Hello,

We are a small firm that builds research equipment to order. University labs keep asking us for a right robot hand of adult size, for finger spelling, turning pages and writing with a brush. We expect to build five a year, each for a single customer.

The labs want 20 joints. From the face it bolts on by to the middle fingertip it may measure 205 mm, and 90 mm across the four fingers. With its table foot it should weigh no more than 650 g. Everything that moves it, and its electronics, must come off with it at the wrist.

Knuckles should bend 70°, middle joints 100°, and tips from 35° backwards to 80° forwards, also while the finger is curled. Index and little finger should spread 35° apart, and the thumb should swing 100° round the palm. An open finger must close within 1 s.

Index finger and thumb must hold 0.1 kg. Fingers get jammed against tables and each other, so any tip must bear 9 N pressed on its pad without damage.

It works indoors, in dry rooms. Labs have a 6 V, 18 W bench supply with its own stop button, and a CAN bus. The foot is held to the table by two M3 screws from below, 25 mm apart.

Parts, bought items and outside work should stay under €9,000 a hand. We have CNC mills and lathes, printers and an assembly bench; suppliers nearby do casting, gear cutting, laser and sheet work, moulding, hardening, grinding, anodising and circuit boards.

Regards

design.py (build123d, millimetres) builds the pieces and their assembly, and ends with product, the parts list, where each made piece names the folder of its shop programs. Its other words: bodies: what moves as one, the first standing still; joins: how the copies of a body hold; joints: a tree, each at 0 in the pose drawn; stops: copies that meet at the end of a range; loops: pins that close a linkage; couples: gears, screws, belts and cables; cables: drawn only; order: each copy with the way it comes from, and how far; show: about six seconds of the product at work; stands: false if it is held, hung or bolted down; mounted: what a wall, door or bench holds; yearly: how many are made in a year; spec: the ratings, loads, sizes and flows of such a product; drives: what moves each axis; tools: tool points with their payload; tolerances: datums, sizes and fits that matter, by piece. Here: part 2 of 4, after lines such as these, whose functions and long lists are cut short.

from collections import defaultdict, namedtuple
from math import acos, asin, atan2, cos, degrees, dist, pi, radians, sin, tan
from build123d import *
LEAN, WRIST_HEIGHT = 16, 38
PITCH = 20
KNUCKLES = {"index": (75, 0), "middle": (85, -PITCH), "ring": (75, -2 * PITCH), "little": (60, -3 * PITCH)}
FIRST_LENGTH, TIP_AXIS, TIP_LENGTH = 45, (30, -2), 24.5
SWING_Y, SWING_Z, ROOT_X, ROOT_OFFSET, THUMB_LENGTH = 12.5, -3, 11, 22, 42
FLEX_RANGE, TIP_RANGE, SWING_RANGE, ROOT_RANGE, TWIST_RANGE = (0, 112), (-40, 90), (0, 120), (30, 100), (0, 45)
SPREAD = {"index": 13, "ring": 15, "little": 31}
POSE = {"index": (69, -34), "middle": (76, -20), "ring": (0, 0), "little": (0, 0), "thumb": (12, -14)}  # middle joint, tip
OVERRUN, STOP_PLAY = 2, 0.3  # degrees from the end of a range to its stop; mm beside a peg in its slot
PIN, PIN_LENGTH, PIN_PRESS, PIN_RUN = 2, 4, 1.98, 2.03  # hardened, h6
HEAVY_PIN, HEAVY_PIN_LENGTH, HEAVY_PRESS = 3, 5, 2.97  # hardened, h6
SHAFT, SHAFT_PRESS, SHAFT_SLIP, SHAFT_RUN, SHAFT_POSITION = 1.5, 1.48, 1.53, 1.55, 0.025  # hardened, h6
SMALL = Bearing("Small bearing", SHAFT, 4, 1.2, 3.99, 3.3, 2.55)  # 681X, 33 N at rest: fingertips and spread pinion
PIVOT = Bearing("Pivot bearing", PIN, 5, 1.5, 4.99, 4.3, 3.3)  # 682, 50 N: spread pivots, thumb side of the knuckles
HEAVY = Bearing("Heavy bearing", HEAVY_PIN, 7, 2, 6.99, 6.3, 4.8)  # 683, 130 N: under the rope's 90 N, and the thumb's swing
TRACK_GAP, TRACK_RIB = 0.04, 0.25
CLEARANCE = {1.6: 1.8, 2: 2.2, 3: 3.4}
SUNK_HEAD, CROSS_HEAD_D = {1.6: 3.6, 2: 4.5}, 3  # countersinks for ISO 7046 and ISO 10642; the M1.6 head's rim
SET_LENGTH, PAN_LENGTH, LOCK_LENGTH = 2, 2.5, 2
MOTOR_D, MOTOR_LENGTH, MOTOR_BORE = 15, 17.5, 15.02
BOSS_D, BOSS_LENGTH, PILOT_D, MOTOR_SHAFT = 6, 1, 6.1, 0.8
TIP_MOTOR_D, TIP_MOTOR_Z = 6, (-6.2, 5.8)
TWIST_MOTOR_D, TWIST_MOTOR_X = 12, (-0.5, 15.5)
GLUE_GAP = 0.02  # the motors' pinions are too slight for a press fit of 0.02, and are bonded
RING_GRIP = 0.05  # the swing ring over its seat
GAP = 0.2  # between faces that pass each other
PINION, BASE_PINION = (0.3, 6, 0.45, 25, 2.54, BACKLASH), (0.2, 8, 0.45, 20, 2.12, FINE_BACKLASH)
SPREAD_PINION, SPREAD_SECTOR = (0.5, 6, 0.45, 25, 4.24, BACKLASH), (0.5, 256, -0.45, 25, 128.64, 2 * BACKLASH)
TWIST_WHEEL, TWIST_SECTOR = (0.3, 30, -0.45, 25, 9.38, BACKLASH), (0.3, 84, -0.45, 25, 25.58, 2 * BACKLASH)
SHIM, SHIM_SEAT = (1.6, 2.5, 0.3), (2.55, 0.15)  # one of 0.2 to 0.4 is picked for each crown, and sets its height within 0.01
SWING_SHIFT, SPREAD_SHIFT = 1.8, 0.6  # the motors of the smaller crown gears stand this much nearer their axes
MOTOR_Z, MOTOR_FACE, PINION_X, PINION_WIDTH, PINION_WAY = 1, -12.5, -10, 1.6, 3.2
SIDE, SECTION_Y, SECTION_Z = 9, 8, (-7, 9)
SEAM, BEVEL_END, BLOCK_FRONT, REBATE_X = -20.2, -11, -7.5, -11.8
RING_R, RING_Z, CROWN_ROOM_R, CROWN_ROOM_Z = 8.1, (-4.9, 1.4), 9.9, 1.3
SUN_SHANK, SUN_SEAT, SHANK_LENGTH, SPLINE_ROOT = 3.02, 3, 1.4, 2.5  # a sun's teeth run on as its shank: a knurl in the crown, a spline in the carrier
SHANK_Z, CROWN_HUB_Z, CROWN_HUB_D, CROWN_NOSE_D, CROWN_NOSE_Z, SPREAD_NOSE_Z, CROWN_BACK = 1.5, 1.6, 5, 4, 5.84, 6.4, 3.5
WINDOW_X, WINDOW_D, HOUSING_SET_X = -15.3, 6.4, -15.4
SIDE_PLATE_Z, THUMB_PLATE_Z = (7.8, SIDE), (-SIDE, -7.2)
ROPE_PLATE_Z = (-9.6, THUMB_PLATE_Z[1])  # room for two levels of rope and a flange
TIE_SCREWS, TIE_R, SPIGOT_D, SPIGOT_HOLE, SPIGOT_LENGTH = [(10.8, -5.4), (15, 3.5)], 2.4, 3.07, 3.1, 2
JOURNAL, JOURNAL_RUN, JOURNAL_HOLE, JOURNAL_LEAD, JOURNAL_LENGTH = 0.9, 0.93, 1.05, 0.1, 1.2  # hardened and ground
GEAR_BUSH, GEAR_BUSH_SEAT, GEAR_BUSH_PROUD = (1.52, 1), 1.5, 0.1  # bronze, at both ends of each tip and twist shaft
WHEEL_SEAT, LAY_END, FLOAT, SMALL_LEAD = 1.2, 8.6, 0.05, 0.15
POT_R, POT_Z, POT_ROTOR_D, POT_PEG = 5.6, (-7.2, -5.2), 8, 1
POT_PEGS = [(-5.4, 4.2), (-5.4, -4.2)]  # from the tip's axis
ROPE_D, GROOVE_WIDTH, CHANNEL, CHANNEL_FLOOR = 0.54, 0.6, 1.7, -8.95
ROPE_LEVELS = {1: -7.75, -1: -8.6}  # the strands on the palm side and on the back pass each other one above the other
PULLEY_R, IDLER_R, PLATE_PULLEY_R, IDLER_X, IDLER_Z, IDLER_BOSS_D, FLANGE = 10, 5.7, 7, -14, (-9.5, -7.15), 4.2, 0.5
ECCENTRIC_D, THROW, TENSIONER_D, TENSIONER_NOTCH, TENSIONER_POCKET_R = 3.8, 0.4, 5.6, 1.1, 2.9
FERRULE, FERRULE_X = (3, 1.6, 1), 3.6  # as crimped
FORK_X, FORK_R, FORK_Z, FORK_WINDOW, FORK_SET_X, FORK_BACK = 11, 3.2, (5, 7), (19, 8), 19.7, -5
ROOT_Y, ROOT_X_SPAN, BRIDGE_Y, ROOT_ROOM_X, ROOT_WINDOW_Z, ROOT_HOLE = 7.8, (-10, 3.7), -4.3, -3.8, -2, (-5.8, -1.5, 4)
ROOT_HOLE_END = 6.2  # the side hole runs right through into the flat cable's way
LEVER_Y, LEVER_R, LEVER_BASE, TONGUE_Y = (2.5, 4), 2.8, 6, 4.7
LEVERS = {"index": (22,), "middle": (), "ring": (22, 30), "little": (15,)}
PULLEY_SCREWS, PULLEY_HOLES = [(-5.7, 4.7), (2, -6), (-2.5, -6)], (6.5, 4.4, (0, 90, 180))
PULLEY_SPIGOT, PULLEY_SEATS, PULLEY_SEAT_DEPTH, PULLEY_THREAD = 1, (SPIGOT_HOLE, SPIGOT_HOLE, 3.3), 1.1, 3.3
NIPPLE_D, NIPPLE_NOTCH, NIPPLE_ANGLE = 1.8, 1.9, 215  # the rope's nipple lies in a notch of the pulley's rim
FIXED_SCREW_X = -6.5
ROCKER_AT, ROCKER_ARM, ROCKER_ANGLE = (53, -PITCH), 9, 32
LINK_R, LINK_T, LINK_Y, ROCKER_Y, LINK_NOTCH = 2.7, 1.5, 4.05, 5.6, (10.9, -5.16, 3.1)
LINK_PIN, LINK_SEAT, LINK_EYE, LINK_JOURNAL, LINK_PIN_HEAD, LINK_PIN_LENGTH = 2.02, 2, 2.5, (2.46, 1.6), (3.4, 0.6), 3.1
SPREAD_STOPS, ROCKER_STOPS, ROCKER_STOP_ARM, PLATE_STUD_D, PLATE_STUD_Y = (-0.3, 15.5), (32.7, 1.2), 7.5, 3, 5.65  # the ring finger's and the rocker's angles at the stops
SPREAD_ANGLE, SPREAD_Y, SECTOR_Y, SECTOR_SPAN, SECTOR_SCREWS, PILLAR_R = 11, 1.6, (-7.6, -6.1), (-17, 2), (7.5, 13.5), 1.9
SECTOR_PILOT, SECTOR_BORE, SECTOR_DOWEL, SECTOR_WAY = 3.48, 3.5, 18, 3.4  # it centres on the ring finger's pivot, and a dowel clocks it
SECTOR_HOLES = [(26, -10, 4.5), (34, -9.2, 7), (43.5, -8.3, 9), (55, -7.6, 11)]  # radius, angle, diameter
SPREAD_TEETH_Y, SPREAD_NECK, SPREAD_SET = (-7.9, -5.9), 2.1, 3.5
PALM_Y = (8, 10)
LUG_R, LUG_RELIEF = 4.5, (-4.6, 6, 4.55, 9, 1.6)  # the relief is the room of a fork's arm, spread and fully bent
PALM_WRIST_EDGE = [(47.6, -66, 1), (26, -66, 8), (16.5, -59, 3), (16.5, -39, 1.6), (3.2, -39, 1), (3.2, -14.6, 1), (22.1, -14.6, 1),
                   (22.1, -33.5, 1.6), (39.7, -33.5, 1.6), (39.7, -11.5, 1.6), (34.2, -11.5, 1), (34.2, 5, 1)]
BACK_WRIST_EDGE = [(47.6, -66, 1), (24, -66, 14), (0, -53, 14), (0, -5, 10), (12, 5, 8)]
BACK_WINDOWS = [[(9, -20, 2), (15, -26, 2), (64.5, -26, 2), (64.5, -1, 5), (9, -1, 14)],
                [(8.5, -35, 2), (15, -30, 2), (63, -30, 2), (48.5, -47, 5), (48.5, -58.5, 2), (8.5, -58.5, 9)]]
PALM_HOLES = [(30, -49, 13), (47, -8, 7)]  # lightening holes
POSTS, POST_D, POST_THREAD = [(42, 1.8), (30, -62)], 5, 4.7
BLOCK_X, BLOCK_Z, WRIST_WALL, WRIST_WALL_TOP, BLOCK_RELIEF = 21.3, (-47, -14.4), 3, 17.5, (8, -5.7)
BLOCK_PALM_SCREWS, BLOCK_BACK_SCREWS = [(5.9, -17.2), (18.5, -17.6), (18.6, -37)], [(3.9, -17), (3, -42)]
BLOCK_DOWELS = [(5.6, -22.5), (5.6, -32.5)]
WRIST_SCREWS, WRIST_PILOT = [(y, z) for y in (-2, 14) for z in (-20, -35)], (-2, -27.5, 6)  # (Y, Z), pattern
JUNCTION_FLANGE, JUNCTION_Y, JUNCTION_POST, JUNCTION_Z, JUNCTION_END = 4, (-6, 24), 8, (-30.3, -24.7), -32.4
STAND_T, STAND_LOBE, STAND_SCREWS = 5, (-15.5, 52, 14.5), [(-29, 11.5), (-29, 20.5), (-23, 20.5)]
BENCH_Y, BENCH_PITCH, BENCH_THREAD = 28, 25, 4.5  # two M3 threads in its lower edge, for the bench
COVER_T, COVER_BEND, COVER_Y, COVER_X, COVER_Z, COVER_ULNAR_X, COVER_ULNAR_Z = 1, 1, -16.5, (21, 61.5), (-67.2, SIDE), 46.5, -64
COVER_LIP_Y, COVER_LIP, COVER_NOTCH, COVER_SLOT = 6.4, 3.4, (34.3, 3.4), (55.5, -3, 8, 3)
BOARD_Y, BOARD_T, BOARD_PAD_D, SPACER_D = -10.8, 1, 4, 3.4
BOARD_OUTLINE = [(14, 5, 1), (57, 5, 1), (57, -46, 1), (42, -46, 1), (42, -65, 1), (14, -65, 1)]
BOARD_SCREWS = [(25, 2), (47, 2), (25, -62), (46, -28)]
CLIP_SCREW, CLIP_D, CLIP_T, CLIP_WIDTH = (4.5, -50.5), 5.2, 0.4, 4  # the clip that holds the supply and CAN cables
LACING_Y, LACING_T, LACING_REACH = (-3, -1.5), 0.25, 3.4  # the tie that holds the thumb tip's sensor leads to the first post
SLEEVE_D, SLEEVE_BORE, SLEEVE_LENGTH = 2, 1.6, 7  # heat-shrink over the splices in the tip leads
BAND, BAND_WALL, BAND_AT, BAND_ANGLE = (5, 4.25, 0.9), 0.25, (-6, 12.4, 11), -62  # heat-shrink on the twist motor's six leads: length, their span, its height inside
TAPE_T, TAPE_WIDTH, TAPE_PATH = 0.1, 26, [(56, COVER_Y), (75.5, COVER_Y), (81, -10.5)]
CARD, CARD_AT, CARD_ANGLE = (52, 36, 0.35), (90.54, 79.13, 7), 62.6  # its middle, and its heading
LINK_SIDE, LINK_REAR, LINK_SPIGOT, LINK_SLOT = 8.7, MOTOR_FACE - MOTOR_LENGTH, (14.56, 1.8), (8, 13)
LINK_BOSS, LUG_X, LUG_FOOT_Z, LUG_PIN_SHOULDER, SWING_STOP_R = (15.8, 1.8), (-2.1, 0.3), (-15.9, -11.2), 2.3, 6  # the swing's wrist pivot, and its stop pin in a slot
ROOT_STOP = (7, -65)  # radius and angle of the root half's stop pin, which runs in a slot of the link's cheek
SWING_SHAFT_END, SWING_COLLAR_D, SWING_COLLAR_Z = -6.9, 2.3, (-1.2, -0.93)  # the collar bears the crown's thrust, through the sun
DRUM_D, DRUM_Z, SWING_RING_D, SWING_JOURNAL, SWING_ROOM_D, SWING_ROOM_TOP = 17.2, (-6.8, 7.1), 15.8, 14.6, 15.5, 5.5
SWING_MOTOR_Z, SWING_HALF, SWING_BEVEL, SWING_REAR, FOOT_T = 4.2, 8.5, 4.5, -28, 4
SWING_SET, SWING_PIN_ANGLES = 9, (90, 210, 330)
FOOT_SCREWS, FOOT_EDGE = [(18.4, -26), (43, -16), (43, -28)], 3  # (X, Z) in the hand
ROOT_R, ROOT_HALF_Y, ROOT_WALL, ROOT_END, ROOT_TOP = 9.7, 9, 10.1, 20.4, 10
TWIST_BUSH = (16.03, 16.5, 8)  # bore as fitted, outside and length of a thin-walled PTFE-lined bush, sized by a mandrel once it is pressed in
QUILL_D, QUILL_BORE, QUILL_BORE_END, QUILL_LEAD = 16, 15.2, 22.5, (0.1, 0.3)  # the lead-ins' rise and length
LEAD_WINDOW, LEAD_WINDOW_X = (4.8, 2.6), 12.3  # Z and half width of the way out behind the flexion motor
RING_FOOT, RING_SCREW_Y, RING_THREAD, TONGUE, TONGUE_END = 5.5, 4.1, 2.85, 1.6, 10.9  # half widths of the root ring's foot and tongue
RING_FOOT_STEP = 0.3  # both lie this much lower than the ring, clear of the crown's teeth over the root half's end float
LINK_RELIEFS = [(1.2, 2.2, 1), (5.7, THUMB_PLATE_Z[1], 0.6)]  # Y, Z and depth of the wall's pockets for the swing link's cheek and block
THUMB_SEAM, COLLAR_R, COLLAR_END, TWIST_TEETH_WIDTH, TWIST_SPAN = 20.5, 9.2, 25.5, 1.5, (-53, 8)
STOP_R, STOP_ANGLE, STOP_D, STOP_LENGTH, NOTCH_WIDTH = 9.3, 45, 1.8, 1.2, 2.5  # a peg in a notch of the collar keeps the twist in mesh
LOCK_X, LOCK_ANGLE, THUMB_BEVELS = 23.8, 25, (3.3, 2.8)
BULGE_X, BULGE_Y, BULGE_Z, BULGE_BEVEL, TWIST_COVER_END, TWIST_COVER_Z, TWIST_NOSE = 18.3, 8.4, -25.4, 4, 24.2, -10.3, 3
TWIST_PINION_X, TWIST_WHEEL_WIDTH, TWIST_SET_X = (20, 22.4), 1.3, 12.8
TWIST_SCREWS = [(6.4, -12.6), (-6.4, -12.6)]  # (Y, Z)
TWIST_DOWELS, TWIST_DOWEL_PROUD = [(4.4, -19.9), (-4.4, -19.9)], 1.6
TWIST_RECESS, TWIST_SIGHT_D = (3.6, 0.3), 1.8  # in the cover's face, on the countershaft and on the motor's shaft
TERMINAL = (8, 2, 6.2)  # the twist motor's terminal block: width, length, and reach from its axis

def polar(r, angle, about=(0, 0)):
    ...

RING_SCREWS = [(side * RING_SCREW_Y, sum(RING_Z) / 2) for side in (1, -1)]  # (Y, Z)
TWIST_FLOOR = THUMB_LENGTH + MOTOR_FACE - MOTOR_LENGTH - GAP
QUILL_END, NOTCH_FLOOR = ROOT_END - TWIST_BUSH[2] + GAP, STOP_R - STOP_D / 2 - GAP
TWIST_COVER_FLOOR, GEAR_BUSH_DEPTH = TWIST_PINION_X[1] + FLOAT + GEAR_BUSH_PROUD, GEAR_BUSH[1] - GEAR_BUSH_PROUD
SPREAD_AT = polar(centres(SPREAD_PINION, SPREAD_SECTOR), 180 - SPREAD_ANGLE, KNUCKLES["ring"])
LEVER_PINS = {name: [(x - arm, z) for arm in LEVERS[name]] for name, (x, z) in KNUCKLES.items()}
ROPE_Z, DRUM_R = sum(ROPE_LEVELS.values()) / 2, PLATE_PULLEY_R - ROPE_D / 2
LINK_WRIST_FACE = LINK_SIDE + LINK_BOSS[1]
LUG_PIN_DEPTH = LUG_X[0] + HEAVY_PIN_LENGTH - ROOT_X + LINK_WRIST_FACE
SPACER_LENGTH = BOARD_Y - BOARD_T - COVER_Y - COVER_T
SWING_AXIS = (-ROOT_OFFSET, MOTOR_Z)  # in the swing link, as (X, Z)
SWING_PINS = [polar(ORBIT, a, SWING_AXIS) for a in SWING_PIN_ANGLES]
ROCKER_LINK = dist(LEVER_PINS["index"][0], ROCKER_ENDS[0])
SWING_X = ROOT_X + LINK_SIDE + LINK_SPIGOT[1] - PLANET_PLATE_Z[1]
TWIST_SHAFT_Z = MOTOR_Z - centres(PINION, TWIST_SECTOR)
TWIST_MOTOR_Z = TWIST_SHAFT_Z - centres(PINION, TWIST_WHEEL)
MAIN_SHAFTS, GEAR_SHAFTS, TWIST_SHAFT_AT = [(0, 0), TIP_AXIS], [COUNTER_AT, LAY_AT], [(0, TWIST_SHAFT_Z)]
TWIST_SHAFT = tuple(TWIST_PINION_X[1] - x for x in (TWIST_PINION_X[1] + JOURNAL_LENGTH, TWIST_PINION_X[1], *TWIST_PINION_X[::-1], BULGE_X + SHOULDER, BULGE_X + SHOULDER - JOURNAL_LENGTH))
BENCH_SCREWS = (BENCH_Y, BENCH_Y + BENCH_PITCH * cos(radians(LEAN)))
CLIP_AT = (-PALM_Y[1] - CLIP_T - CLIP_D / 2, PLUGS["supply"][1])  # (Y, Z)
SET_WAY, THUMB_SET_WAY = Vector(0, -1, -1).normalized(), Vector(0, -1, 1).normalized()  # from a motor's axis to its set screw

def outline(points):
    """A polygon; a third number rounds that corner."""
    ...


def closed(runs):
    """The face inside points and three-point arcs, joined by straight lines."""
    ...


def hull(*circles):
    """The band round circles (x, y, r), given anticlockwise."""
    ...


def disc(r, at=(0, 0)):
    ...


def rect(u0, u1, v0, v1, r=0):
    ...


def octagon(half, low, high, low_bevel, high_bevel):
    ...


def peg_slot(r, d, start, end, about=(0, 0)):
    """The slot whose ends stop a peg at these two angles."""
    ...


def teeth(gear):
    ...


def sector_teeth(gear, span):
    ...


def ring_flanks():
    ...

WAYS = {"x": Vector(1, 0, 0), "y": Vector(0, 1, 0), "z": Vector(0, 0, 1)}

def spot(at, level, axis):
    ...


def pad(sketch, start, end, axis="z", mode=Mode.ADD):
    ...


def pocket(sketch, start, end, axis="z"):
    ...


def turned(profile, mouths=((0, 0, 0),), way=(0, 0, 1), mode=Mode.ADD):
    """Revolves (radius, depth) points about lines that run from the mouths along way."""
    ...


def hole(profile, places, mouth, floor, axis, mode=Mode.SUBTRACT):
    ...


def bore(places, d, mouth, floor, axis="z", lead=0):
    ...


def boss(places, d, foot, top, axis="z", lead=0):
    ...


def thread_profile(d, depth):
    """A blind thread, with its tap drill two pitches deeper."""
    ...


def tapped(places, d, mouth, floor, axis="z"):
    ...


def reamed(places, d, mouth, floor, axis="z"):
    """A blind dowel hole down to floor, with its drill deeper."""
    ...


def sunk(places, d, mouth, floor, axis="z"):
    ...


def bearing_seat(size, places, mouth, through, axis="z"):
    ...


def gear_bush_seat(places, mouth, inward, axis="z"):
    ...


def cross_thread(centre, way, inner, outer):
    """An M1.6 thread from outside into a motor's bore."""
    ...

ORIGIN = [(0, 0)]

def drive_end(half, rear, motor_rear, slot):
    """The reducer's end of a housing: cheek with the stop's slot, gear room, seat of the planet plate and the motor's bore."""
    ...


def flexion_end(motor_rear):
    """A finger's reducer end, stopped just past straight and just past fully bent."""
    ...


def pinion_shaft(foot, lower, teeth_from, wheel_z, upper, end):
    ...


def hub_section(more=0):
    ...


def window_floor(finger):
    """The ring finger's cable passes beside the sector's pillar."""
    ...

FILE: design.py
def root_block(finger):
    """The block that a finger bends in; it pivots between the palm plates, and its lever takes the spread links."""
    (rear, front), arms, inner = ROOT_X_SPAN, LEVERS[finger], -ROPE_PLATE_Z[1]
    reach, (x, y) = ROOT_Y if arms else PALM_Y[0], PULLEY_SCREWS[0]
    with BuildPart() as part:
        pad(outline([(rear, -reach, 2), (front, -reach, 1), (front, 3.4, 3.4), (-3, 3.4), (-3.8, LEVER_Y[1]), (rear, LEVER_Y[1])]), -inner, SIDE)
        pad(hull((0, 0, FORK_R), (FIXED_SCREW_X, 0, FORK_R)), LEVER_Y[0], reach, "y")
        pad(hull((x, y, ROOT_ROOM_X - x), (x, LEVER_Y[0], ROOT_ROOM_X - x)), -inner, 0)
        pocket(rect(ROOT_ROOM_X, 12, BRIDGE_Y, TONGUE_Y, 2.6), -inner, inner)
        bearing_seat(PIVOT, ORIGIN, SIDE, inner)
        boss(PULLEY_SCREWS, SPIGOT_D, -inner, -inner - PULLEY_SPIGOT, lead=GAP)
        tapped(PULLEY_SCREWS, 1.6, -inner - PULLEY_SPIGOT, PULLEY_THREAD - inner - PULLEY_SPIGOT)
        if arms:
            pad(hull((-arms[-1], 0, LEVER_R), (rear, -LEVER_BASE, 0), (rear, LEVER_BASE, 0)), *LEVER_Y, "y")
            bore([(-arm, 0) for arm in arms], LINK_EYE, *LEVER_Y, "y")
        else:
            bore(ORIGIN, 2, -reach, 0, "y")  # M2: the middle finger doesn't spread
            tapped([(FIXED_SCREW_X, 0.5)], 2, reach, reach - 2.6, "y")
        if finger == "ring":
            pad(hull((-SECTOR_DOWEL, 0, PILLAR_R), (rear + PILLAR_R, 0, PILLAR_R)), LEVER_Y[0], SECTOR_Y[1], "y")
            pocket(rect(rear, front, -SECTOR_WAY, SECTOR_WAY), -reach, SECTOR_Y[1], "y")
            boss(ORIGIN, SECTOR_PILOT, SECTOR_Y[1], -reach, "y", GAP)
            tapped([(-r, 0) for r in SECTOR_SCREWS], 1.6, SECTOR_Y[1], SECTOR_Y[1] + 4.1, "y")
            reamed([(-SECTOR_DOWEL, 0)], PIN_RUN, SECTOR_Y[1], SECTOR_Y[0] + PIN_LENGTH + 0.3, "y")
        for side in (1, -1) if arms else ():
            bore(ORIGIN, PIN_PRESS, side * reach, 0, "y", SMALL_LEAD)
        pocket(rect(BRIDGE_Y, LEVER_Y[0], window_floor(finger), inner, 2.6), rear - 0.3, 0, "x")  # way for the flat cable
        bore([ROOT_HOLE], ROOT_HOLE[2], SIDE, ROOT_HOLE_END)
    return part.part


def make_index_root():
    return root_block("index")


def make_middle_root():
    return root_block("middle")


def make_ring_root():
    return root_block("ring")


def make_little_root():
    return root_block("little")


def sheave_profile(r, low, high, levels):
    """A rope wheel round a bearing, with a groove at each level, as (radius, z)."""
    root, rim, seat, shoulder, floor = r - ROPE_D / 2, r + FLANGE, HEAVY.seat / 2, HEAVY.shoulder / 2, low + HEAVY.width
    grooves = [(q, z + side * GROOVE_WIDTH / 2) for z in sorted(levels) for q, side in ((rim, -1), (root, -1), (root, 1), (rim, 1))]
    return [(shoulder, high), (shoulder, floor), (seat, floor), (seat, low + SMALL_LEAD), (seat + SMALL_LEAD, low), (rim, low), *grooves, (rim, high)]


def make_knuckle_pulley():
    circle, d, angles = PULLEY_HOLES
    with BuildPart() as part:
        turned(sheave_profile(PULLEY_R, *ROPE_PLATE_Z, [ROPE_Z]))
        bore([polar(circle, a) for a in angles], d, *ROPE_PLATE_Z)
        sunk(PULLEY_SCREWS, 1.6, *ROPE_PLATE_Z)
        for at, seat in zip(PULLEY_SCREWS, PULLEY_SEATS):
            bore([at], seat, ROPE_PLATE_Z[1], ROPE_PLATE_Z[1] - PULLEY_SEAT_DEPTH)
        pocket(hull(*[(*polar(r, NIPPLE_ANGLE), NIPPLE_NOTCH / 2) for r in (PULLEY_R + NIPPLE_D, PULLEY_R)]), *ROPE_PLATE_Z)
    return part.part


def make_idler():
    with BuildPart() as part:
        turned(sheave_profile(IDLER_R, *IDLER_Z, ROPE_LEVELS.values()))
    return part.part


# ==== Spread
def make_spread_sector():
    root = polar(SECTOR_SCREWS[1], -SPREAD_ANGLE)
    tail = [(polar(LEVER_R, 90 - SPREAD_ANGLE, root),), tuple(polar(LEVER_R, a - SPREAD_ANGLE) for a in (90, 180, 270)), (polar(LEVER_R, 270 - SPREAD_ANGLE, root),)]
    with BuildPart() as part:
        pad(closed(sector_teeth(SPREAD_SECTOR, SECTOR_SPAN) + tail), *SECTOR_Y)
        bore(ORIGIN, SECTOR_BORE, *SECTOR_Y)
        bore([polar(SECTOR_DOWEL, -SPREAD_ANGLE)], PIN_PRESS, *SECTOR_Y)
        sunk([polar(r, -SPREAD_ANGLE) for r in SECTOR_SCREWS], 1.6, *SECTOR_Y)
        for r, angle, d in SECTOR_HOLES:
            bore([polar(r, angle)], d, *SECTOR_Y)
    return part.part


def make_spread_pinion():
    end, seat = PALM_Y[0] + SMALL.width, SPREAD_Y + SHANK_Z
    with BuildPart() as part:
        boss(ORIGIN, SHAFT, -end, end)
        pad(teeth(SPREAD_PINION), *SPREAD_TEETH_Y)
        boss(ORIGIN, SPREAD_NECK, SPREAD_TEETH_Y[1], seat)
        boss(ORIGIN, SUN_SHANK, seat, seat + SHANK_LENGTH)
    return part.part


def flat_link(holes, d):
    pad(hull((holes[0], 0, LINK_R), (holes[-1], 0, LINK_R)), 0, LINK_T)
    bore([(x, 0) for x in holes], d, 0, LINK_T)


def make_rocker():
    with BuildPart() as part:
        flat_link((-ROCKER_ARM, 0, ROCKER_ARM), LINK_EYE)
    return part.part


def make_rocker_link():
    x, y, r = LINK_NOTCH
    with BuildPart() as part:
        flat_link((0, ROCKER_LINK), LINK_SEAT)
        pocket(disc(r, (x, y)), 0, LINK_T)
    return part.part


def make_little_link():
    with BuildPart() as part:
        flat_link((0, PITCH), LINK_SEAT)
    return part.part


def make_link_pin():
    """Pressed home on its shoulder, it leaves the eye on its journal free."""
    with BuildPart() as part:
        boss(ORIGIN, LINK_PIN_HEAD[0], 0, LINK_PIN_HEAD[1])
        boss(ORIGIN, LINK_JOURNAL[0], 0, -LINK_JOURNAL[1])
        boss(ORIGIN, LINK_PIN, 0, -LINK_PIN_LENGTH, lead=0.3)
    return part.part


# ==== Palm
def knuckle_edge():
    """The palm plates' edge from the index finger to the little one: four lugs, and notches for the pulleys."""
    def lug(name):
        x, z = KNUCKLES[name]
        return [(x + LUG_R - 0.4, z + LUG_R, 4), (x + LUG_R - 0.4, z - LUG_R, 4)]

    def notch(name, x):
        z = KNUCKLES[name][1]
        return [(x, z - LUG_R, 3), (x, z - PITCH + LUG_R, 3)]

    x, z = KNUCKLES["little"]
    return [(62, 5), *lug("index"), *notch("index", 67), *lug("middle"), *notch("middle", 68), *lug("ring"), *notch("ring", 53), *lug("little"),
            (x - 4.5, z - LUG_R, 2), (x - 9, z - 1.5, 1.6), (x - 12.4, z - 1.5, 1.6)]


def palm_plate(wrist_edge, side, block_screws):
    inner, outer = side * PALM_Y[0], side * PALM_Y[1]
    pad(outline(knuckle_edge() + wrist_edge), inner, outer, "y")
    bearing_seat(PIVOT, [KNUCKLES[name] for name in SPREAD], outer, inner, "y")
    bearing_seat(SMALL, [SPREAD_AT], inner, outer, "y")
    sunk([*POSTS, *block_screws], 2, outer, inner, "y")


def fixed_screw():
    return KNUCKLES["middle"][0] + FIXED_SCREW_X, KNUCKLES["middle"][1] + 0.5


def make_palm_plate():
    """Two studs stop the rocker at the ends of the spread; four more back the links while their pins are pressed."""
    stops = [polar(LINK_R + PLATE_STUD_D / 2, a + side * 90, polar(ROCKER_STOP_ARM, a, ROCKER_AT)) for a, side in zip(ROCKER_STOPS, (1, -1))]
    rear, front, near, far, corner = LUG_RELIEF
    with BuildPart() as part:
        palm_plate(PALM_WRIST_EDGE, 1, BLOCK_PALM_SCREWS + [fixed_screw()])
        for name, angle in SPREAD.items():
            side = 1 if name == "index" else -1
            pocket(rect(rear, front, side * near, side * far, corner).moved(Pos(*KNUCKLES[name]) * Rot(0, 0, side * angle)), *PALM_Y, "y")
        bore(FOOT_SCREWS, 2, *PALM_Y, "y")  # M2
        boss([ROCKER_AT], 2 * LINK_R, PALM_Y[0], ROCKER_Y + LINK_T + 0.05, "y")
        boss(stops + sum(LEVER_PINS.values(), []), PLATE_STUD_D, PALM_Y[0], PLATE_STUD_Y, "y")
        bore([ROCKER_AT], LINK_SEAT, ROCKER_Y, PALM_Y[1], "y")
        for x, z, d in PALM_HOLES:
            bore([(x, z)], d, *PALM_Y, "y")
    return part.part


def make_back_plate():
    with BuildPart() as part:
        palm_plate(BACK_WRIST_EDGE, -1, BLOCK_BACK_SCREWS + [KNUCKLES["middle"]])
        for window in BACK_WINDOWS:
            pocket(outline(window), -PALM_Y[0], -PALM_Y[1], "y")
        boss(BOARD_SCREWS, BOARD_PAD_D, -PALM_Y[1], BOARD_Y, "y")
        bore([*BOARD_SCREWS, CLIP_SCREW], 1.6, BOARD_Y, -PALM_Y[0], "y")
        bore(BLOCK_DOWELS, PIN_PRESS, -PALM_Y[1], -PALM_Y[0], "y")
    return part.part


def make_post():
    with BuildPart() as part:
        boss(ORIGIN, POST_D, -PALM_Y[0], PALM_Y[0])
        for side in (1, -1):
            tapped(ORIGIN, 2, side * PALM_Y[0], side * (PALM_Y[0] - POST_THREAD))
    return part.part


def spread_motor_axis():
    """X and Y of the spread motor, and the Z of its face."""
    return SPREAD_AT[0], SPREAD_Y + MOTOR_Z, SPREAD_AT[1] + MOTOR_FACE + SPREAD_SHIFT


def make_wrist_block():
    """Joins the palm plates, houses the spread drive and carries the outer bearing of the thumb's swing."""
    (low, high), half = BLOCK_Z, PALM_Y[0]
    x, y, face = spread_motor_axis()
    lug = hull((SWING_Y, SWING_Z, WRIST_WALL_TOP - SWING_Y), (0, high, 0), (half, high - 2.4, 0), (WRIST_WALL_TOP, high - 2.4, 0))
    with BuildPart() as part:
        pad(rect(0, BLOCK_X, low, high), -half, half, "y")
        pad(outline([(half, -38.5), (WRIST_WALL_TOP, -38.5, 2), (WRIST_WALL_TOP, high - 2.4), (half + 2, high - 2.4, 3), (half, high - 0.8)]), 0, WRIST_WALL, "x")
        pad(lug & rect(0, WRIST_WALL_TOP, low, LUG_FOOT_Z[1]), 0, ROOT_X - LINK_SIDE - GAP, "x")
        pad(lug & rect(0, WRIST_WALL_TOP + 1, LUG_FOOT_Z[0], half), *LUG_X, "x")
        pocket(rect(BLOCK_RELIEF[0], BLOCK_X, low, high), -half, BLOCK_RELIEF[1], "y")
        bore([SPREAD_AT], 2 * (CROWN_ROOM_R - GAP), WRIST_WALL_TOP, SPREAD_Y + CROWN_ROOM_Z, "y")
        bore([SPREAD_AT], SPREAD_PINION[4] + 0.6, half, -half, "y")
        bore([(x, y)], MOTOR_BORE, low, face, lead=0.3)
        bore([(x, y)], PILOT_D, face, SPREAD_AT[1] - 7)
        bore([(y, face - SPREAD_SET)], 1.6, BLOCK_X, x, "x")
        bearing_seat(HEAVY, [(SWING_Y, SWING_Z)], *LUG_X, "x")
        bore([(SWING_Y, SWING_Z - SWING_STOP_R)], PIN_PRESS, *LUG_X, "x", SMALL_LEAD)
        tapped(BLOCK_PALM_SCREWS, 2, half, half - 4.7, "y")
        tapped(BLOCK_BACK_SCREWS, 2, -half, -half + 4.7, "y")
        reamed(BLOCK_DOWELS, PIN_RUN, -half, -half + 2.5, "y")
        bore([WRIST_PILOT[:2]], WRIST_PILOT[2], 0, 1.6, "x", 0.3)
        tapped(WRIST_SCREWS[:2], 3, 0, 4.8, "x")
        bore(WRIST_SCREWS[2:], 3, 0, WRIST_WALL, "x")
    return part.part


def make_wrist_junction():
    zs = [z for _, z in WRIST_SCREWS]
    with BuildPart() as part:
        pad(rect(*JUNCTION_Y, min(zs) - 4, max(zs) + 4, 3), -JUNCTION_FLANGE, 0, "x")
        pad(rect(JUNCTION_POST, JUNCTION_Y[1], *JUNCTION_Z), JUNCTION_END, -JUNCTION_FLANGE, "x")
        boss([WRIST_PILOT[:2]], WRIST_PILOT[2] - 0.04, 0, 1.3, "x", 0.3)
        bore(WRIST_SCREWS, CLEARANCE[3], 0, -JUNCTION_FLANGE, "x")
        bore(STAND_SCREWS, 3, *JUNCTION_Z)
    return part.part


def on_floor(y, above=0):
    return (above - WRIST_HEIGHT + y * sin(radians(LEAN))) / cos(radians(LEAN)), y

def make_stand():
    """The foot under the wrist junction, screwed to the bench from below."""
    x, y, r = STAND_LOBE
    with BuildPart() as part:
        pad(outline([on_floor(JUNCTION_POST), on_floor(y + 8), on_floor(y + 8, 8), (*on_floor(JUNCTION_Y[1], 9.5), 2), (-20, JUNCTION_Y[1]), (-20, JUNCTION_POST)]), 0, STAND_T)
        pad(disc(r, (x, y)) & outline([on_floor(0), on_floor(90), (20, 90), (20, 0)]), 0, STAND_T)
        bore(STAND_SCREWS, CLEARANCE[3], 0, STAND_T)
        turned(thread_profile(3, BENCH_THREAD), [(*on_floor(at), STAND_T / 2) for at in BENCH_SCREWS], (*polar(1, -LEAN), 0), Mode.SUBTRACT)
    return part.part


def cover_section():
    """The cover across the hand, as (Y, Z): little-finger wall, back, thumb-side wall and its lip."""
    t, r, (low, high) = COVER_T, COVER_BEND, COVER_Z
    lip = polar(COVER_LIP, -45, (COVER_LIP_Y, high))
    return outline([(PALM_Y[0], low), (PALM_Y[0], low + t), (COVER_Y + t, low + t, r), (COVER_Y + t, high - t, r), (COVER_LIP_Y - t * tan(pi / 8), high - t, r),
                    polar(t, -135, lip), lip, (COVER_LIP_Y, high, r + t), (COVER_Y, high, r + t), (COVER_Y, low, r + t)])


def make_palm_cover():
    (start, end), (x, y, length, width) = COVER_X, COVER_SLOT
    with BuildPart() as part:
        pad(cover_section(), start, end, "x")
        pocket(outline([(start - 1, COVER_NOTCH[1] - 4), (start + 3, COVER_NOTCH[1]), (*COVER_NOTCH, 0.5), (COVER_NOTCH[0], 12), (start - 1, 12)]), 0, 12)
        pocket(outline([(COVER_ULNAR_X, -80), (COVER_ULNAR_X, COVER_ULNAR_Z, 0.5), (end + 1, COVER_ULNAR_Z), (end + 1, -80)]), -20, 12, "y")
        pocket(hull((x - (length - width) / 2, y, width / 2), (x + (length - width) / 2, y, width / 2)), 0, 12)
        sunk(BOARD_SCREWS, 1.6, COVER_Y, COVER_Y + COVER_T, "y")
    return part.part


def make_board_spacer():
    with BuildPart() as part:
        boss(ORIGIN, SPACER_D, 0, SPACER_LENGTH)
        bore(ORIGIN, CLEARANCE[1.6], 0, SPACER_LENGTH)
    return part.part


def make_control_board():
    """The bare board; its x and y are the hand's X and Z."""
    with BuildPart() as part:
        pad(outline(BOARD_OUTLINE), 0, BOARD_T)
        bore(BOARD_SCREWS, CLEARANCE[1.6], 0, BOARD_T)
    return part.part


# ==== Thumb
def make_swing_link():
    """Housing of the root drive, and output carrier of the swing drive."""
    x, z = SWING_AXIS
    (spigot, height), (width, length), (low, high) = LINK_SPIGOT, LINK_SLOT, SECTION_Z
    with BuildPart() as part:
        pad(rect(-LINK_SIDE, LINK_SIDE, low, high), LINK_REAR, BEVEL_END, "x")
        boss([SWING_AXIS], LINK_BOSS[0], -LINK_SIDE, -LINK_WRIST_FACE, "y")
        pocket(peg_slot(SWING_STOP_R, PIN, 180 - SWING_RANGE[1] - OVERRUN, 180 - SWING_RANGE[0] + OVERRUN, SWING_AXIS), -LINK_WRIST_FACE, -LINK_SIDE - GAP, "y")
        boss([SWING_AXIS], spigot, LINK_SIDE, LINK_SIDE + height, "y", 0.3)
        drive_end(LINK_SIDE, rect(-ROOT_R - 1.8, 12, -12, 12), LINK_REAR,
                  peg_slot(ROOT_STOP[0], PIN, ROOT_STOP[1] + ROOT_RANGE[0] - OVERRUN, ROOT_STOP[1] + ROOT_RANGE[1] + OVERRUN))
        pocket(hull((x, (width - length) / 2, width / 2), (x, (length - width) / 2, width / 2)), SECTION_Z[0], z - 4)
        bore(SWING_PINS, PIN_PRESS, LINK_SIDE + height, 0, "y")
        bore([SWING_AXIS], SHAFT_RUN + 0.1, LINK_SIDE + height, 0, "y")
        bore([SWING_AXIS], HEAVY_PRESS, -LINK_WRIST_FACE, LUG_PIN_DEPTH - LINK_WRIST_FACE, "y", SMALL_LEAD)
        bore([SWING_AXIS], LUG_PIN_SHOULDER, -LINK_WRIST_FACE, 0, "y")
        cross_thread((HOUSING_SET_X, 0, z), THUMB_SET_WAY, MOTOR_D / 2, 12)
    return part.part


def foot_screws():
    """The screws of the swing housing in its own coordinates, as (X, Z)."""
    return [(z - SWING_Z, x - SWING_X) for x, z in FOOT_SCREWS]


def make_swing_housing():
    """Drum of the swing reducer, motor block and foot; Z runs along the swing axis, -Y away from the palm."""
    face, sole = MOTOR_FACE + SWING_SHIFT, SWING_Y - PALM_Y[1]
    low, high = SWING_MOTOR_Z - SWING_HALF, SWING_MOTOR_Z + SWING_HALF
    ears = foot_screws()
    with BuildPart() as part:
        boss(ORIGIN, DRUM_D, *DRUM_Z)
        pad(octagon(SWING_HALF, low, high, SWING_BEVEL, SWING_BEVEL), SWING_REAR, face + 1.8, "x")
        pad(rect(face + 1.8, 0, -SWING_HALF, SWING_HALF), low, DRUM_Z[1])
        pad(rect(ears[2][0] - FOOT_EDGE, ears[1][0] + FOOT_EDGE, SWING_MOTOR_Z, ears[1][1] + FOOT_EDGE, 2), sole - FOOT_T, sole, "y")
        pad(rect(ears[0][0] - FOOT_EDGE, ears[0][0] + FOOT_EDGE, ears[0][1] - FOOT_EDGE, SWING_MOTOR_Z, 2), sole - FOOT_T, sole, "y")
        bore(ORIGIN, SWING_RING_D, DRUM_Z[0], RING_Z[1], lead=0.3)
        bore(ORIGIN, SWING_ROOM_D, RING_Z[1], SWING_ROOM_TOP)
        bore(ORIGIN, WHEEL_SEAT, DRUM_Z[1], 0)
        bore([(0, SWING_MOTOR_Z)], MOTOR_BORE, SWING_REAR, face, "x", 0.3)
        bore([(0, SWING_MOTOR_Z)], PILOT_D, face, face + BOSS_LENGTH + 0.1, "x")
        bore([(0, SWING_MOTOR_Z)], PINION_WAY, face, -6, "x")
        sunk(ears, 2, sole - FOOT_T, sole, "y")
        cross_thread((face - SWING_SET, 0, SWING_MOTOR_Z), THUMB_SET_WAY, MOTOR_D / 2, 11)
    return part.part


def make_swing_shaft():
    """Pressed into the housing up to its shoulder."""
    with BuildPart() as part:
        boss(ORIGIN, SHAFT, SWING_SHAFT_END, SWING_ROOM_TOP)
        boss(ORIGIN, SWING_COLLAR_D, *SWING_COLLAR_Z)
        boss(ORIGIN, WHEEL_SEAT + 0.02, SWING_ROOM_TOP, DRUM_Z[1], lead=SMALL_LEAD)
    return part.part


def make_swing_ring():
    """The fixed internal gear of the swing drive; its mouth is the journal bearing of the swing link."""
    with BuildPart() as part:
        boss(ORIGIN, SWING_RING_D + RING_GRIP, DRUM_Z[0], RING_Z[1], lead=0.2)
        pocket(closed(ring_flanks()), DRUM_Z[0], RING_Z[1])
        bore(ORIGIN, SWING_JOURNAL, DRUM_Z[0], RING_Z[0])
    return part.part


def make_root_ring():
    """The internal gear of the thumb's root drive; its foot is screwed to the root half's wall, and its tongue keys into it."""
    foot_z = RING_Z[0], RING_Z[1] - RING_FOOT_STEP
    with BuildPart() as part:
        pad(disc(RING_R), *RING_Z)
        pad(rect(0, ROOT_WALL, -RING_FOOT, RING_FOOT, GAP), *foot_z)
        pad(rect(RING_R, TONGUE_END, -TONGUE, TONGUE, GAP), *foot_z)
        pocket(closed(ring_flanks()), *RING_Z)
        tapped(RING_SCREWS, 1.6, ROOT_WALL, ROOT_WALL - RING_THREAD, "x")
    return part.part


def bulge_section(top):
    return octagon(BULGE_Y, BULGE_Z, top, BULGE_BEVEL, 0)


def make_thumb_root():
    """The root half of the thumb's first segment: a fork over the swing link, the twist bearing and the twist motor's bulge."""
    cheek = hull((0, 0, ROOT_R), (ROOT_WALL, -ROOT_HALF_Y, 0), (ROOT_WALL, ROOT_HALF_Y, 0))
    low, high = RING_Z
    with BuildPart() as part:
        pad(rect(-ROOT_HALF_Y, ROOT_HALF_Y, THUMB_PLATE_Z[0], ROOT_TOP), ROOT_WALL, BULGE_X, "x")
        pad(octagon(ROOT_HALF_Y, TWIST_SHAFT_Z + TWIST_WHEEL[4] / 2 + GAP, ROOT_TOP, 3, 3), BULGE_X, ROOT_END, "x")
        pad(bulge_section(THUMB_PLATE_Z[0]), ROOT_WALL, BULGE_X, "x")
        pad(cheek, SIDE_PLATE_Z[0], ROOT_TOP)
        pad(cheek, *THUMB_PLATE_Z)
        pocket(rect(-TONGUE - 0.02, TONGUE + 0.02, low - TONGUE, high + TONGUE, 1.55), ROOT_WALL, TONGUE_END + 0.1, "x")
        for y, z, depth in LINK_RELIEFS:  # the swing link stops here, just past the closed end of the range
            pocket(rect(y, 14, z, SIDE_PLATE_Z[0], 2.6), ROOT_WALL, ROOT_WALL + depth, "x")
        bore(ORIGIN, SHAFT_RUN, ROOT_TOP, THUMB_PLATE_Z[0])
        sunk(RING_SCREWS, 1.6, TWIST_FLOOR, ROOT_WALL, "x")
        bore([polar(*ROOT_STOP)], PIN_PRESS, ROOT_TOP, SIDE_PLATE_Z[0], lead=SMALL_LEAD)
        bore([(0, MOTOR_Z)], TWIST_BUSH[1], ROOT_END, ROOT_END - TWIST_BUSH[2], "x")
        bore([(0, MOTOR_Z)], MOTOR_D + 2 * GAP, ROOT_END, TWIST_FLOOR, "x")
        boss([polar(STOP_R, STOP_ANGLE, (0, MOTOR_Z))], STOP_D, ROOT_END, ROOT_END + STOP_LENGTH, "x")
        pocket(hull((-2 * ROOT_HALF_Y, *LEAD_WINDOW), (0, *LEAD_WINDOW)), ROOT_WALL, LEAD_WINDOW_X, "x")  # the flexion motor's leads swing in it as the thumb twists
        bore([(0, TWIST_MOTOR_Z)], TWIST_MOTOR_D + 0.02, ROOT_WALL, TWIST_MOTOR_X[1], "x", 0.3)
        bore([(0, TWIST_MOTOR_Z)], PILOT_D, ROOT_WALL, TWIST_MOTOR_X[1] + BOSS_LENGTH + 0.1, "x")
        bore([(0, TWIST_MOTOR_Z)], PINION_WAY, ROOT_WALL, BULGE_X, "x")
        bore([(TWIST_SET_X, TWIST_MOTOR_Z)], 1.6, -BULGE_Y, 0, "y")
        gear_bush_seat(TWIST_SHAFT_AT, BULGE_X, -1, "x")
        bore(TWIST_SHAFT_AT, JOURNAL_HOLE, BULGE_X, BULGE_X - JOURNAL_LENGTH - GAP, "x")
        bore(TWIST_DOWELS, PIN_PRESS, BULGE_X, TWIST_MOTOR_X[1], "x", SMALL_LEAD)
        tapped(TWIST_SCREWS, 1.6, BULGE_X, BULGE_X - 4.8, "x")
    return part.part


def make_twist_cover():
    """Closes the twist gears and carries their shaft, so it sits on two dowels; its lip keeps the thumb's outer half on."""
    teeth_end = THUMB_SEAM + TWIST_TEETH_WIDTH
    with BuildPart() as part:
        pad(bulge_section(TWIST_COVER_Z), BULGE_X, TWIST_COVER_END, "x")
        pocket(disc(TWIST_SECTOR[4] / 2 + 0.3, (0, MOTOR_Z)), BULGE_X, teeth_end + 0.1, "x")
        pocket(disc(TWIST_WHEEL[4] / 2 + 0.3, (0, TWIST_SHAFT_Z)), BULGE_X, TWIST_PINION_X[0] + 0.3, "x")
        pocket(disc(1.8, (0, TWIST_MOTOR_Z)), BULGE_X, TWIST_PINION_X[0] + 0.3, "x")
        pocket(disc(1.8, (0, TWIST_SHAFT_Z)), BULGE_X, TWIST_COVER_FLOOR, "x")
        gear_bush_seat(TWIST_SHAFT_AT, TWIST_COVER_FLOOR, 1, "x")
        reamed(TWIST_DOWELS, PIN_RUN, BULGE_X, BULGE_X + TWIST_DOWEL_PROUD + 0.3, "x")
        bore(TWIST_SHAFT_AT, TWIST_RECESS[0], TWIST_COVER_END, TWIST_COVER_END - TWIST_RECESS[1], "x")
        bore([(0, TWIST_MOTOR_Z)], TWIST_SIGHT_D, TWIST_COVER_END, BULGE_X, "x")
        bore(TWIST_SHAFT_AT, JOURNAL_HOLE, TWIST_COVER_END, BULGE_X, "x")
        pocket(outline([(TWIST_COVER_END - TWIST_NOSE, BULGE_Z), (TWIST_COVER_END, BULGE_Z), (TWIST_COVER_END, BULGE_Z + TWIST_NOSE)]), -BULGE_Y, BULGE_Y, "y")
        sunk(TWIST_SCREWS, 1.6, TWIST_COVER_END, BULGE_X, "x")
    return part.part


def make_twist_shaft():
    return pinion_shaft(*TWIST_SHAFT)


def make_twist_wheel():
    with BuildPart() as part:
        pad(teeth(TWIST_WHEEL), 0, TWIST_WHEEL_WIDTH)
        bore(ORIGIN, WHEEL_SEAT, 0, TWIST_WHEEL_WIDTH)
    return part.part


def lock_ways():
    return [Vector(0, side * cos(radians(LOCK_ANGLE)), -sin(radians(LOCK_ANGLE))) for side in (1, -1)]


def twist_notch():
    """The notch in the collar; its round ends meet the root half's peg just past the twist's range."""
    axis, r, play = (0, MOTOR_Z), NOTCH_FLOOR + NOTCH_WIDTH / 2, (NOTCH_WIDTH - STOP_D) / 2
    beside = OVERRUN - degrees(acos((r ** 2 + STOP_R ** 2 - play ** 2) / (2 * r * STOP_R)))
    return SlotArc(CenterArc(axis, r, STOP_ANGLE - TWIST_RANGE[1] - beside, TWIST_RANGE[1] + 2 * beside), NOTCH_WIDTH).face()


def make_thumb_housing():
    """The outer half of the thumb's first segment, with the twist sector cut on its collar and the quill behind it."""
    end, seam, seat, collar = (x - THUMB_LENGTH for x in (QUILL_END, THUMB_SEAM, QUILL_BORE_END, COLLAR_END))
    sector = closed(sector_teeth(TWIST_SECTOR, TWIST_SPAN) + [((0, 0),)])
    section = octagon(SECTION_Y, *SECTION_Z, *THUMB_BEVELS)
    axis, notch, (rise, run) = (0, MOTOR_Z), twist_notch(), QUILL_LEAD
    outside, inside = QUILL_D / 2, QUILL_BORE / 2
    with BuildPart() as part:
        pad(section, collar, BEVEL_END, "x")
        boss([axis], 2 * COLLAR_R, seam, collar, "x")
        pocket(notch, seam, seam + STOP_LENGTH + GAP, "x")
        pad(sector.moved(Pos(*axis) * Rot(0, 0, -90)), seam, seam + TWIST_TEETH_WIDTH, "x")
        hole([(0, 0), (outside - rise, 0), (outside, run), (outside, seam - end), (0, seam - end)], [axis], end, seam, "x", Mode.ADD)
        hole([(0, 0), (inside + rise, 0), (inside, run), (inside, seat - end), (inside - rise, seat - end + run), (0, seat - end + run)], [axis], end, seat, "x")
        flexion_end(end - run)
        pocket(rect(-SIDE, SIDE, -SIDE, SECTION_Z[0] + THUMB_BEVELS[0]) - section, BEVEL_END, 0, "x")
        for way in lock_ways():
            cross_thread((LOCK_X - THUMB_LENGTH, 0, MOTOR_Z), way, MOTOR_D / 2, COLLAR_R)
    return part.part


# ==== Bought parts
def motor_case(d, length, shaft):
    """Face at z = 0, shaft toward +Z."""
    with BuildPart() as part:
        boss(ORIGIN, d, 0, -length, lead=0.3)
        if d > BOSS_D:
            boss(ORIGIN, BOSS_D, 0, BOSS_LENGTH)
        bore(ORIGIN, shaft + 0.04, BOSS_LENGTH, -3)
    return part.part


def motor_rotor(shaft, length):
    with BuildPart() as part:
        boss(ORIGIN, shaft, -2.95, length, lead=0.1)
    return part.part


def make_base_motor():
    return motor_case(MOTOR_D, MOTOR_LENGTH, MOTOR_SHAFT)


def make_base_rotor():
    return motor_rotor(MOTOR_SHAFT, PINION_X + PINION_WIDTH - MOTOR_FACE)


def make_base_pinion():
    with BuildPart() as part:
        pad(teeth(BASE_PINION), 0, PINION_WIDTH)
        bore(ORIGIN, MOTOR_SHAFT + GLUE_GAP, 0, PINION_WIDTH)
    return part.part


def make_crown_shim():
    inside, outside, thickness = SHIM
    with BuildPart() as part:
        boss(ORIGIN, outside, 0, thickness)
        bore(ORIGIN, inside, 0, thickness)
    return part.part


def make_tip_motor():
    return motor_case(TIP_MOTOR_D, TIP_MOTOR_Z[1] - TIP_MOTOR_Z[0], MOTOR_SHAFT)


def make_tip_rotor():
    return motor_rotor(MOTOR_SHAFT, SIDE - TIP_MOTOR_Z[1])


def make_twist_motor():
    (width, length, reach), rear = TERMINAL, TWIST_MOTOR_X[0] - TWIST_MOTOR_X[1]
    case = motor_case(TWIST_MOTOR_D, -rear, MOTOR_SHAFT)
    with BuildPart() as part:
        add(case)
        pad(rect(-width / 2, width / 2, -reach, 0), rear, rear + length)
    return part.part


def make_twist_rotor():
    return motor_rotor(MOTOR_SHAFT, TWIST_PINION_X[0] - TWIST_MOTOR_X[1])


def make_potentiometer():
    with BuildPart() as part:
        pad(hull((0, 0, POT_R), *[(*p, 0.9) for p in POT_PEGS]), *POT_Z)
        boss(POT_PEGS, POT_PEG - 0.04, POT_Z[0], POT_Z[0] - 1)
        bore(ORIGIN, POT_ROTOR_D + 0.06, *POT_Z)
    return part.part


def make_potentiometer_rotor():
    with BuildPart() as part:
        boss(ORIGIN, POT_ROTOR_D, POT_Z[0] + GAP, POT_Z[1])
        pocket(hub_section(0.02), *POT_Z)
    return part.part


def bearing_ring(size, outer):
    """One ring, from the diameter that it fits by to its track."""
    fit, r, w = (size.outside if outer else size.bore) / 2, (size.track + TRACK_GAP * outer) / 2, size.width
    with BuildPart() as part:
        turned([(fit, 0), (r, 0), (r, w / 2 - TRACK_RIB), (r + TRACK_RIB, w / 2), (r, w / 2 + TRACK_RIB), (r, w), (fit, w)])
    return part.part


def make_twist_bush():
    inside, outside, length = TWIST_BUSH
    with BuildPart() as part:
        boss(ORIGIN, outside, length, 0, lead=JOURNAL_LEAD)
        bore(ORIGIN, inside, length, 0, lead=JOURNAL_LEAD)
    return part.part


def dowel(d, length):
    c = d / 10
    with BuildPart() as part:
        turned([(0, 0), (d / 2 - c, 0), (d / 2, c), (d / 2, length - c), (d / 2 - c, length), (0, length)])
    return part.part


def screw(head, d, length):
    """Shank toward -Z; head is "sunk", "cross", "pan", "cap" or "set"."""
    r, tip = d / 2, 0.12 * d
    top = {"sunk": lambda: [(r, r - SUNK_HEAD[d] / 2), (SUNK_HEAD[d] / 2, 0), (0, 0)],
           "cross": lambda: [(r, r - SUNK_HEAD[d] / 2), (CROSS_HEAD_D / 2, (CROSS_HEAD_D - SUNK_HEAD[d]) / 2), (CROSS_HEAD_D / 2, 0), (0, 0)],
           "pan": lambda: [(r, 0), (d, 0), (d, 0.58), (1, 1.3), (0, 1.3)],
           "cap": lambda: [(r, 0), (2.75, 0), (2.75, d - 0.3), (2.55, d), (0, d)],
           "set": lambda: [(r, 0), (0, 0)]}[head]()
    crown = top[-1][1]
    with BuildPart() as part:
        turned([(0, -length), (r - tip, -length), (r, tip - length), *top])
        if head in ("pan", "cross"):
            pocket(rect(-0.75, 0.75, -0.2, 0.2) + rect(-0.2, 0.2, -0.75, 0.75), crown, crown - 0.6)
        else:
            key = {1.6: 0.7, 2: 1.3, 3: 2.5}[d]
            pocket(outline([polar(key / 2 / cos(pi / 6), a) for a in range(0, 360, 60)]), crown, crown - 0.45 * d)
    return part.part


def make_rope():
    """A figure of eight from the knuckle pulley, over the idler's two grooves, to the rope plate's drum."""
    idler, joint = (FIRST_LENGTH + IDLER_X, 0), (FIRST_LENGTH, 0)
    leave, slant = degrees(acos((PULLEY_R - IDLER_R) / idler[0])), degrees(acos((IDLER_R + PLATE_PULLEY_R) / -IDLER_X))
    with BuildPart() as part:
        for side, z in ROPE_LEVELS.items():
            along = polar(1, side * (leave - 90))
            with BuildLine():
                ThreePointArc([(*polar(PULLEY_R, side * a), ROPE_Z) for a in (180, 135, leave)])
                Spline([(*polar(PULLEY_R, side * leave), ROPE_Z), (*polar(IDLER_R, side * leave, idler), z)], tangents=[along, along])
                ThreePointArc([(*polar(IDLER_R, side * a, idler), z) for a in (leave, 45, slant)])
                Line((*polar(IDLER_R, side * slant, idler), z), (*polar(-PLATE_PULLEY_R, side * slant, joint), z))
                ThreePointArc([(*polar(PLATE_PULLEY_R, -side * a, joint), z) for a in (180 - slant, 90, 45)])
                Spline([(*polar(PLATE_PULLEY_R, -side * a, joint), level) for a, level in ((45, z), (0, ROPE_Z))], tangents=[polar(1, side * 45), (0, side)])
            with BuildSketch(Plane((-PULLEY_R, 0, ROPE_Z), x_dir=(1, 0, 0), z_dir=(0, side, 0))):
                Circle(ROPE_D / 2)
            sweep()
    return part.part


def rope_pair():
    """The rope and its tail, side by side in a ferrule."""
    return hull(*[(side * ROPE_D * 0.55, 0, ROPE_D * 0.45) for side in (1, -1)])


def make_rope_eye():
    """A rope's end, turned back into an eye once it is threaded; the rope leaves along X."""
    r = (ECCENTRIC_D + ROPE_D) / 2
    legs = degrees(acos(r / dist((0, 0), (FERRULE_X, ROPE_D * 0.6))) + atan2(ROPE_D * 0.6, FERRULE_X))
    with BuildPart() as part:
        with BuildLine():
            ThreePointArc([polar(r, a) for a in (legs, 180, -legs)])
            for side in (1, -1):
                Line(polar(r, side * legs), (FERRULE_X, side * ROPE_D * 0.6))
        with BuildSketch(Plane((FERRULE_X, ROPE_D * 0.6, 0), z_dir=polar(1, legs + 90))):
            Circle(ROPE_D / 2)
        sweep()
        pad(rope_pair(), FERRULE_X - GAP, FERRULE_X + GAP + FERRULE[0], "x")
    return part.part


def make_ferrule():
    (length, width, height), start = FERRULE, FERRULE_X + GAP
    with BuildPart() as part:
        pad(hull(*[(side * (width - height) / 2, 0, height / 2) for side in (1, -1)]), start, start + length, "x")
        pocket(rope_pair(), start, start + length, "x")
    return part.part


def make_rope_nipple():
    with BuildPart() as part:
        boss(ORIGIN, NIPPLE_D, -NIPPLE_D / 2, NIPPLE_D / 2)
        bore(ORIGIN, 1.6 * ROPE_D, -NIPPLE_D, NIPPLE_D, "y")
    return part.part


def make_cable_clip():
    """A P-clip, shut; the back plate lies on Y = 0, its screw on the origin."""
    loop = (CLIP_AT[0] + PALM_Y[1], CLIP_AT[1] - CLIP_SCREW[1])
    with BuildPart() as part:
        pad(disc(CLIP_D / 2 + CLIP_T, loop) + rect(-2 * CLIP_T, 0, loop[1], CLIP_WIDTH / 2), -CLIP_WIDTH / 2, CLIP_WIDTH / 2, "x")
        bore([loop], CLIP_D, -CLIP_WIDTH, CLIP_WIDTH, "x")
        bore(ORIGIN, CLEARANCE[1.6], 0, -2 * CLIP_T, "y")
    return part.part


def make_lacing():
    """A turn of lacing tape round a post and the leads beside it."""
    def turn_round(more):
        return hull((0, 0, POST_D / 2 + more), (LACING_REACH, 0, 0.9 + more))

    with BuildPart() as part:
        pad(turn_round(LACING_T), *LACING_Y, "y")
        pocket(turn_round(0), *LACING_Y, "y")
    return part.part


def make_sleeve():
    with BuildPart() as part:
        boss(ORIGIN, SLEEVE_D, 0, SLEEVE_LENGTH, lead=0.1)
        bore(ORIGIN, SLEEVE_BORE, 0, SLEEVE_LENGTH)
    return part.part


def make_lead_band():
    length, span, height = BAND
    with BuildPart() as part:
        for wall, mode in ((BAND_WALL, Mode.ADD), (0, Mode.SUBTRACT)):
            pad(hull(*[(side * span / 2, 0, height / 2 + wall) for side in (1, -1)]), 0, length, "x", mode)
    return part.part


def make_tape():
    """Amber tape over the finger leads where they enter the cover, folded down on the thumb side."""
    (x0, y0), (x1, y1), (x2, y2) = TAPE_PATH
    t, top = TAPE_T, SIDE - 2
    with BuildPart() as part:
        pad(outline([(x0, y0), (x0, y0 - t), (x1, y1 - t, 2), (x2 + t, y2 - t), (x2, y2), (x1, y1, 2)]), top - TAPE_WIDTH, top)
        pad(outline([(COVER_X[1] + 2.5, y0), (x1, y1, 2), (x2, y2), (x1 - 2, y2)]), top - t, top)
    return part.part


def make_card():
    with BuildPart() as part:
        Box(*CARD)
    return part.part


# ==== Where the copies go, how they move and how they are put together
PLACES, BODIES = defaultdict(list), defaultdict(list, palm=[])
JOINS, JOINTS, STOPS, COUPLES, LOOPS, DRIVES, TOOLS, ORDER = [], [], [], [], [], [], [], []
X, Y, Z = WAYS.values()
MAKE_WAY = {"index tip": ("index",)} | dict.fromkeys(("thumb tip", "thumb swing", "thumb twist"), ("index", "middle"))


def frame(origin, z, x=None):
    return Plane(origin, x_dir=x, z_dir=z).location


def turn(angle):
    return Rot(0, 0, angle)


def point(place, at=(0, 0, 0)):
    return list((place * Pos(*at)).position)


def heading(place, way):
    return list(Vector(point(place, way)) - place.position)


def copy(piece, place, body, *joined):
    """Places one more copy of a piece; joined: (other copy, kind of join)."""
    PLACES[piece].append(place)
    name = f"{piece}-{len(PLACES[piece])}"
    BODIES[body].append(name)
    JOINS.extend([name, other, how] for other, how in joined)
    return name


def put(copies, place=None, way=Z, travel=30):
    step = {"put": [copies] if isinstance(copies, str) else copies}
    return step | {"from": heading(place, way), "travel": travel} if place else step


def group(name, *steps):
    ORDER.append({"group": name, "steps": list(steps)})
    return "@" + name


def hinge(name, on, place, way=Z, limits=None, pose=0, moves=None):
    joint = {"name": name, "type": "hinge", "on": on, "moves": moves or name, "at": point(place), "axis": heading(place, way)}
    if name in MAKE_WAY:
        joint["after"] = {f"{digit} flexion": -POSE[digit][0] for digit in MAKE_WAY[name]}
    JOINTS.append(joint | {"range": [v - pose for v in limits]} if limits else joint)
    return joint["moves"]


def stopped(joint, ends, pose, between):
    STOPS.extend({"joint": joint, "at": end - pose, "between": between} for end in ends)


def past(limits):
    return limits[0] - OVERRUN, limits[1] + OVERRUN


def geared(follows, drive, ratio, follower, driver):
    COUPLES.append({"follows": follows, "drive": drive, "ratio": ratio, "between": [follower, driver]})


def meshed(gear, angle, toward, other):
    """The angle at which other meshes with gear, from which it lies in the direction toward."""
    return toward + 180 + 180 / other[1] - (angle - toward) * gear[1] / other[1]


def screws(piece, place, points, level, way, body, axis="z"):
    """Screws whose heads look along way, as a step."""
    return put([copy(piece, place * frame(spot(p, level, axis), way), body) for p in points], place, way, 20)


def set_screw(place, centre, way, body):
    return put(copy("Set screw", place * frame(Vector(centre) + way * (MOTOR_D / 2 + SET_LENGTH), way), body), place, way, 6)


def bearing(size, place, housing, housing_body, shaft_body):
    """A ball bearing on z = 0 of place, pressed into its housing: its outer and its inner ring."""
    return [copy(f"{size.name} outer", place, housing_body, (housing, "press")), copy(f"{size.name} inner", place, shaft_body)]


def gear_bushes(place, points, mouth, inward, housing, body, axis="z"):
    """Bushes pressed to the floors of their seats, as a step."""
    way = WAYS[axis] * inward
    return put([copy("Gear bush", place * frame(spot(p, mouth - inward * GEAR_BUSH_PROUD, axis), way), body, (housing, "press")) for p in points], place, -way, 6)


def press_on(shaft, *bearings):
    JOINS.extend([inner, shaft, "press"] for _, inner in bearings)


def driven(joint, motor, ratio, stall, rpm, efficiency):
    """stall in mNm; the motors bear half of it for good. The efficiency is an estimate."""
    peak = stall * abs(ratio) * efficiency / 1000
    DRIVES.append({"joint": joint, "by": motor, "rated": round(peak / 2, 3), "peak": round(peak, 3), "speed": round(rpm * 6 / abs(ratio))})

BASE_MOTOR, TIP_MOTOR, TWIST_MOTOR = (2.2, 9000), (0.5, 18000), (1.6, 12000)
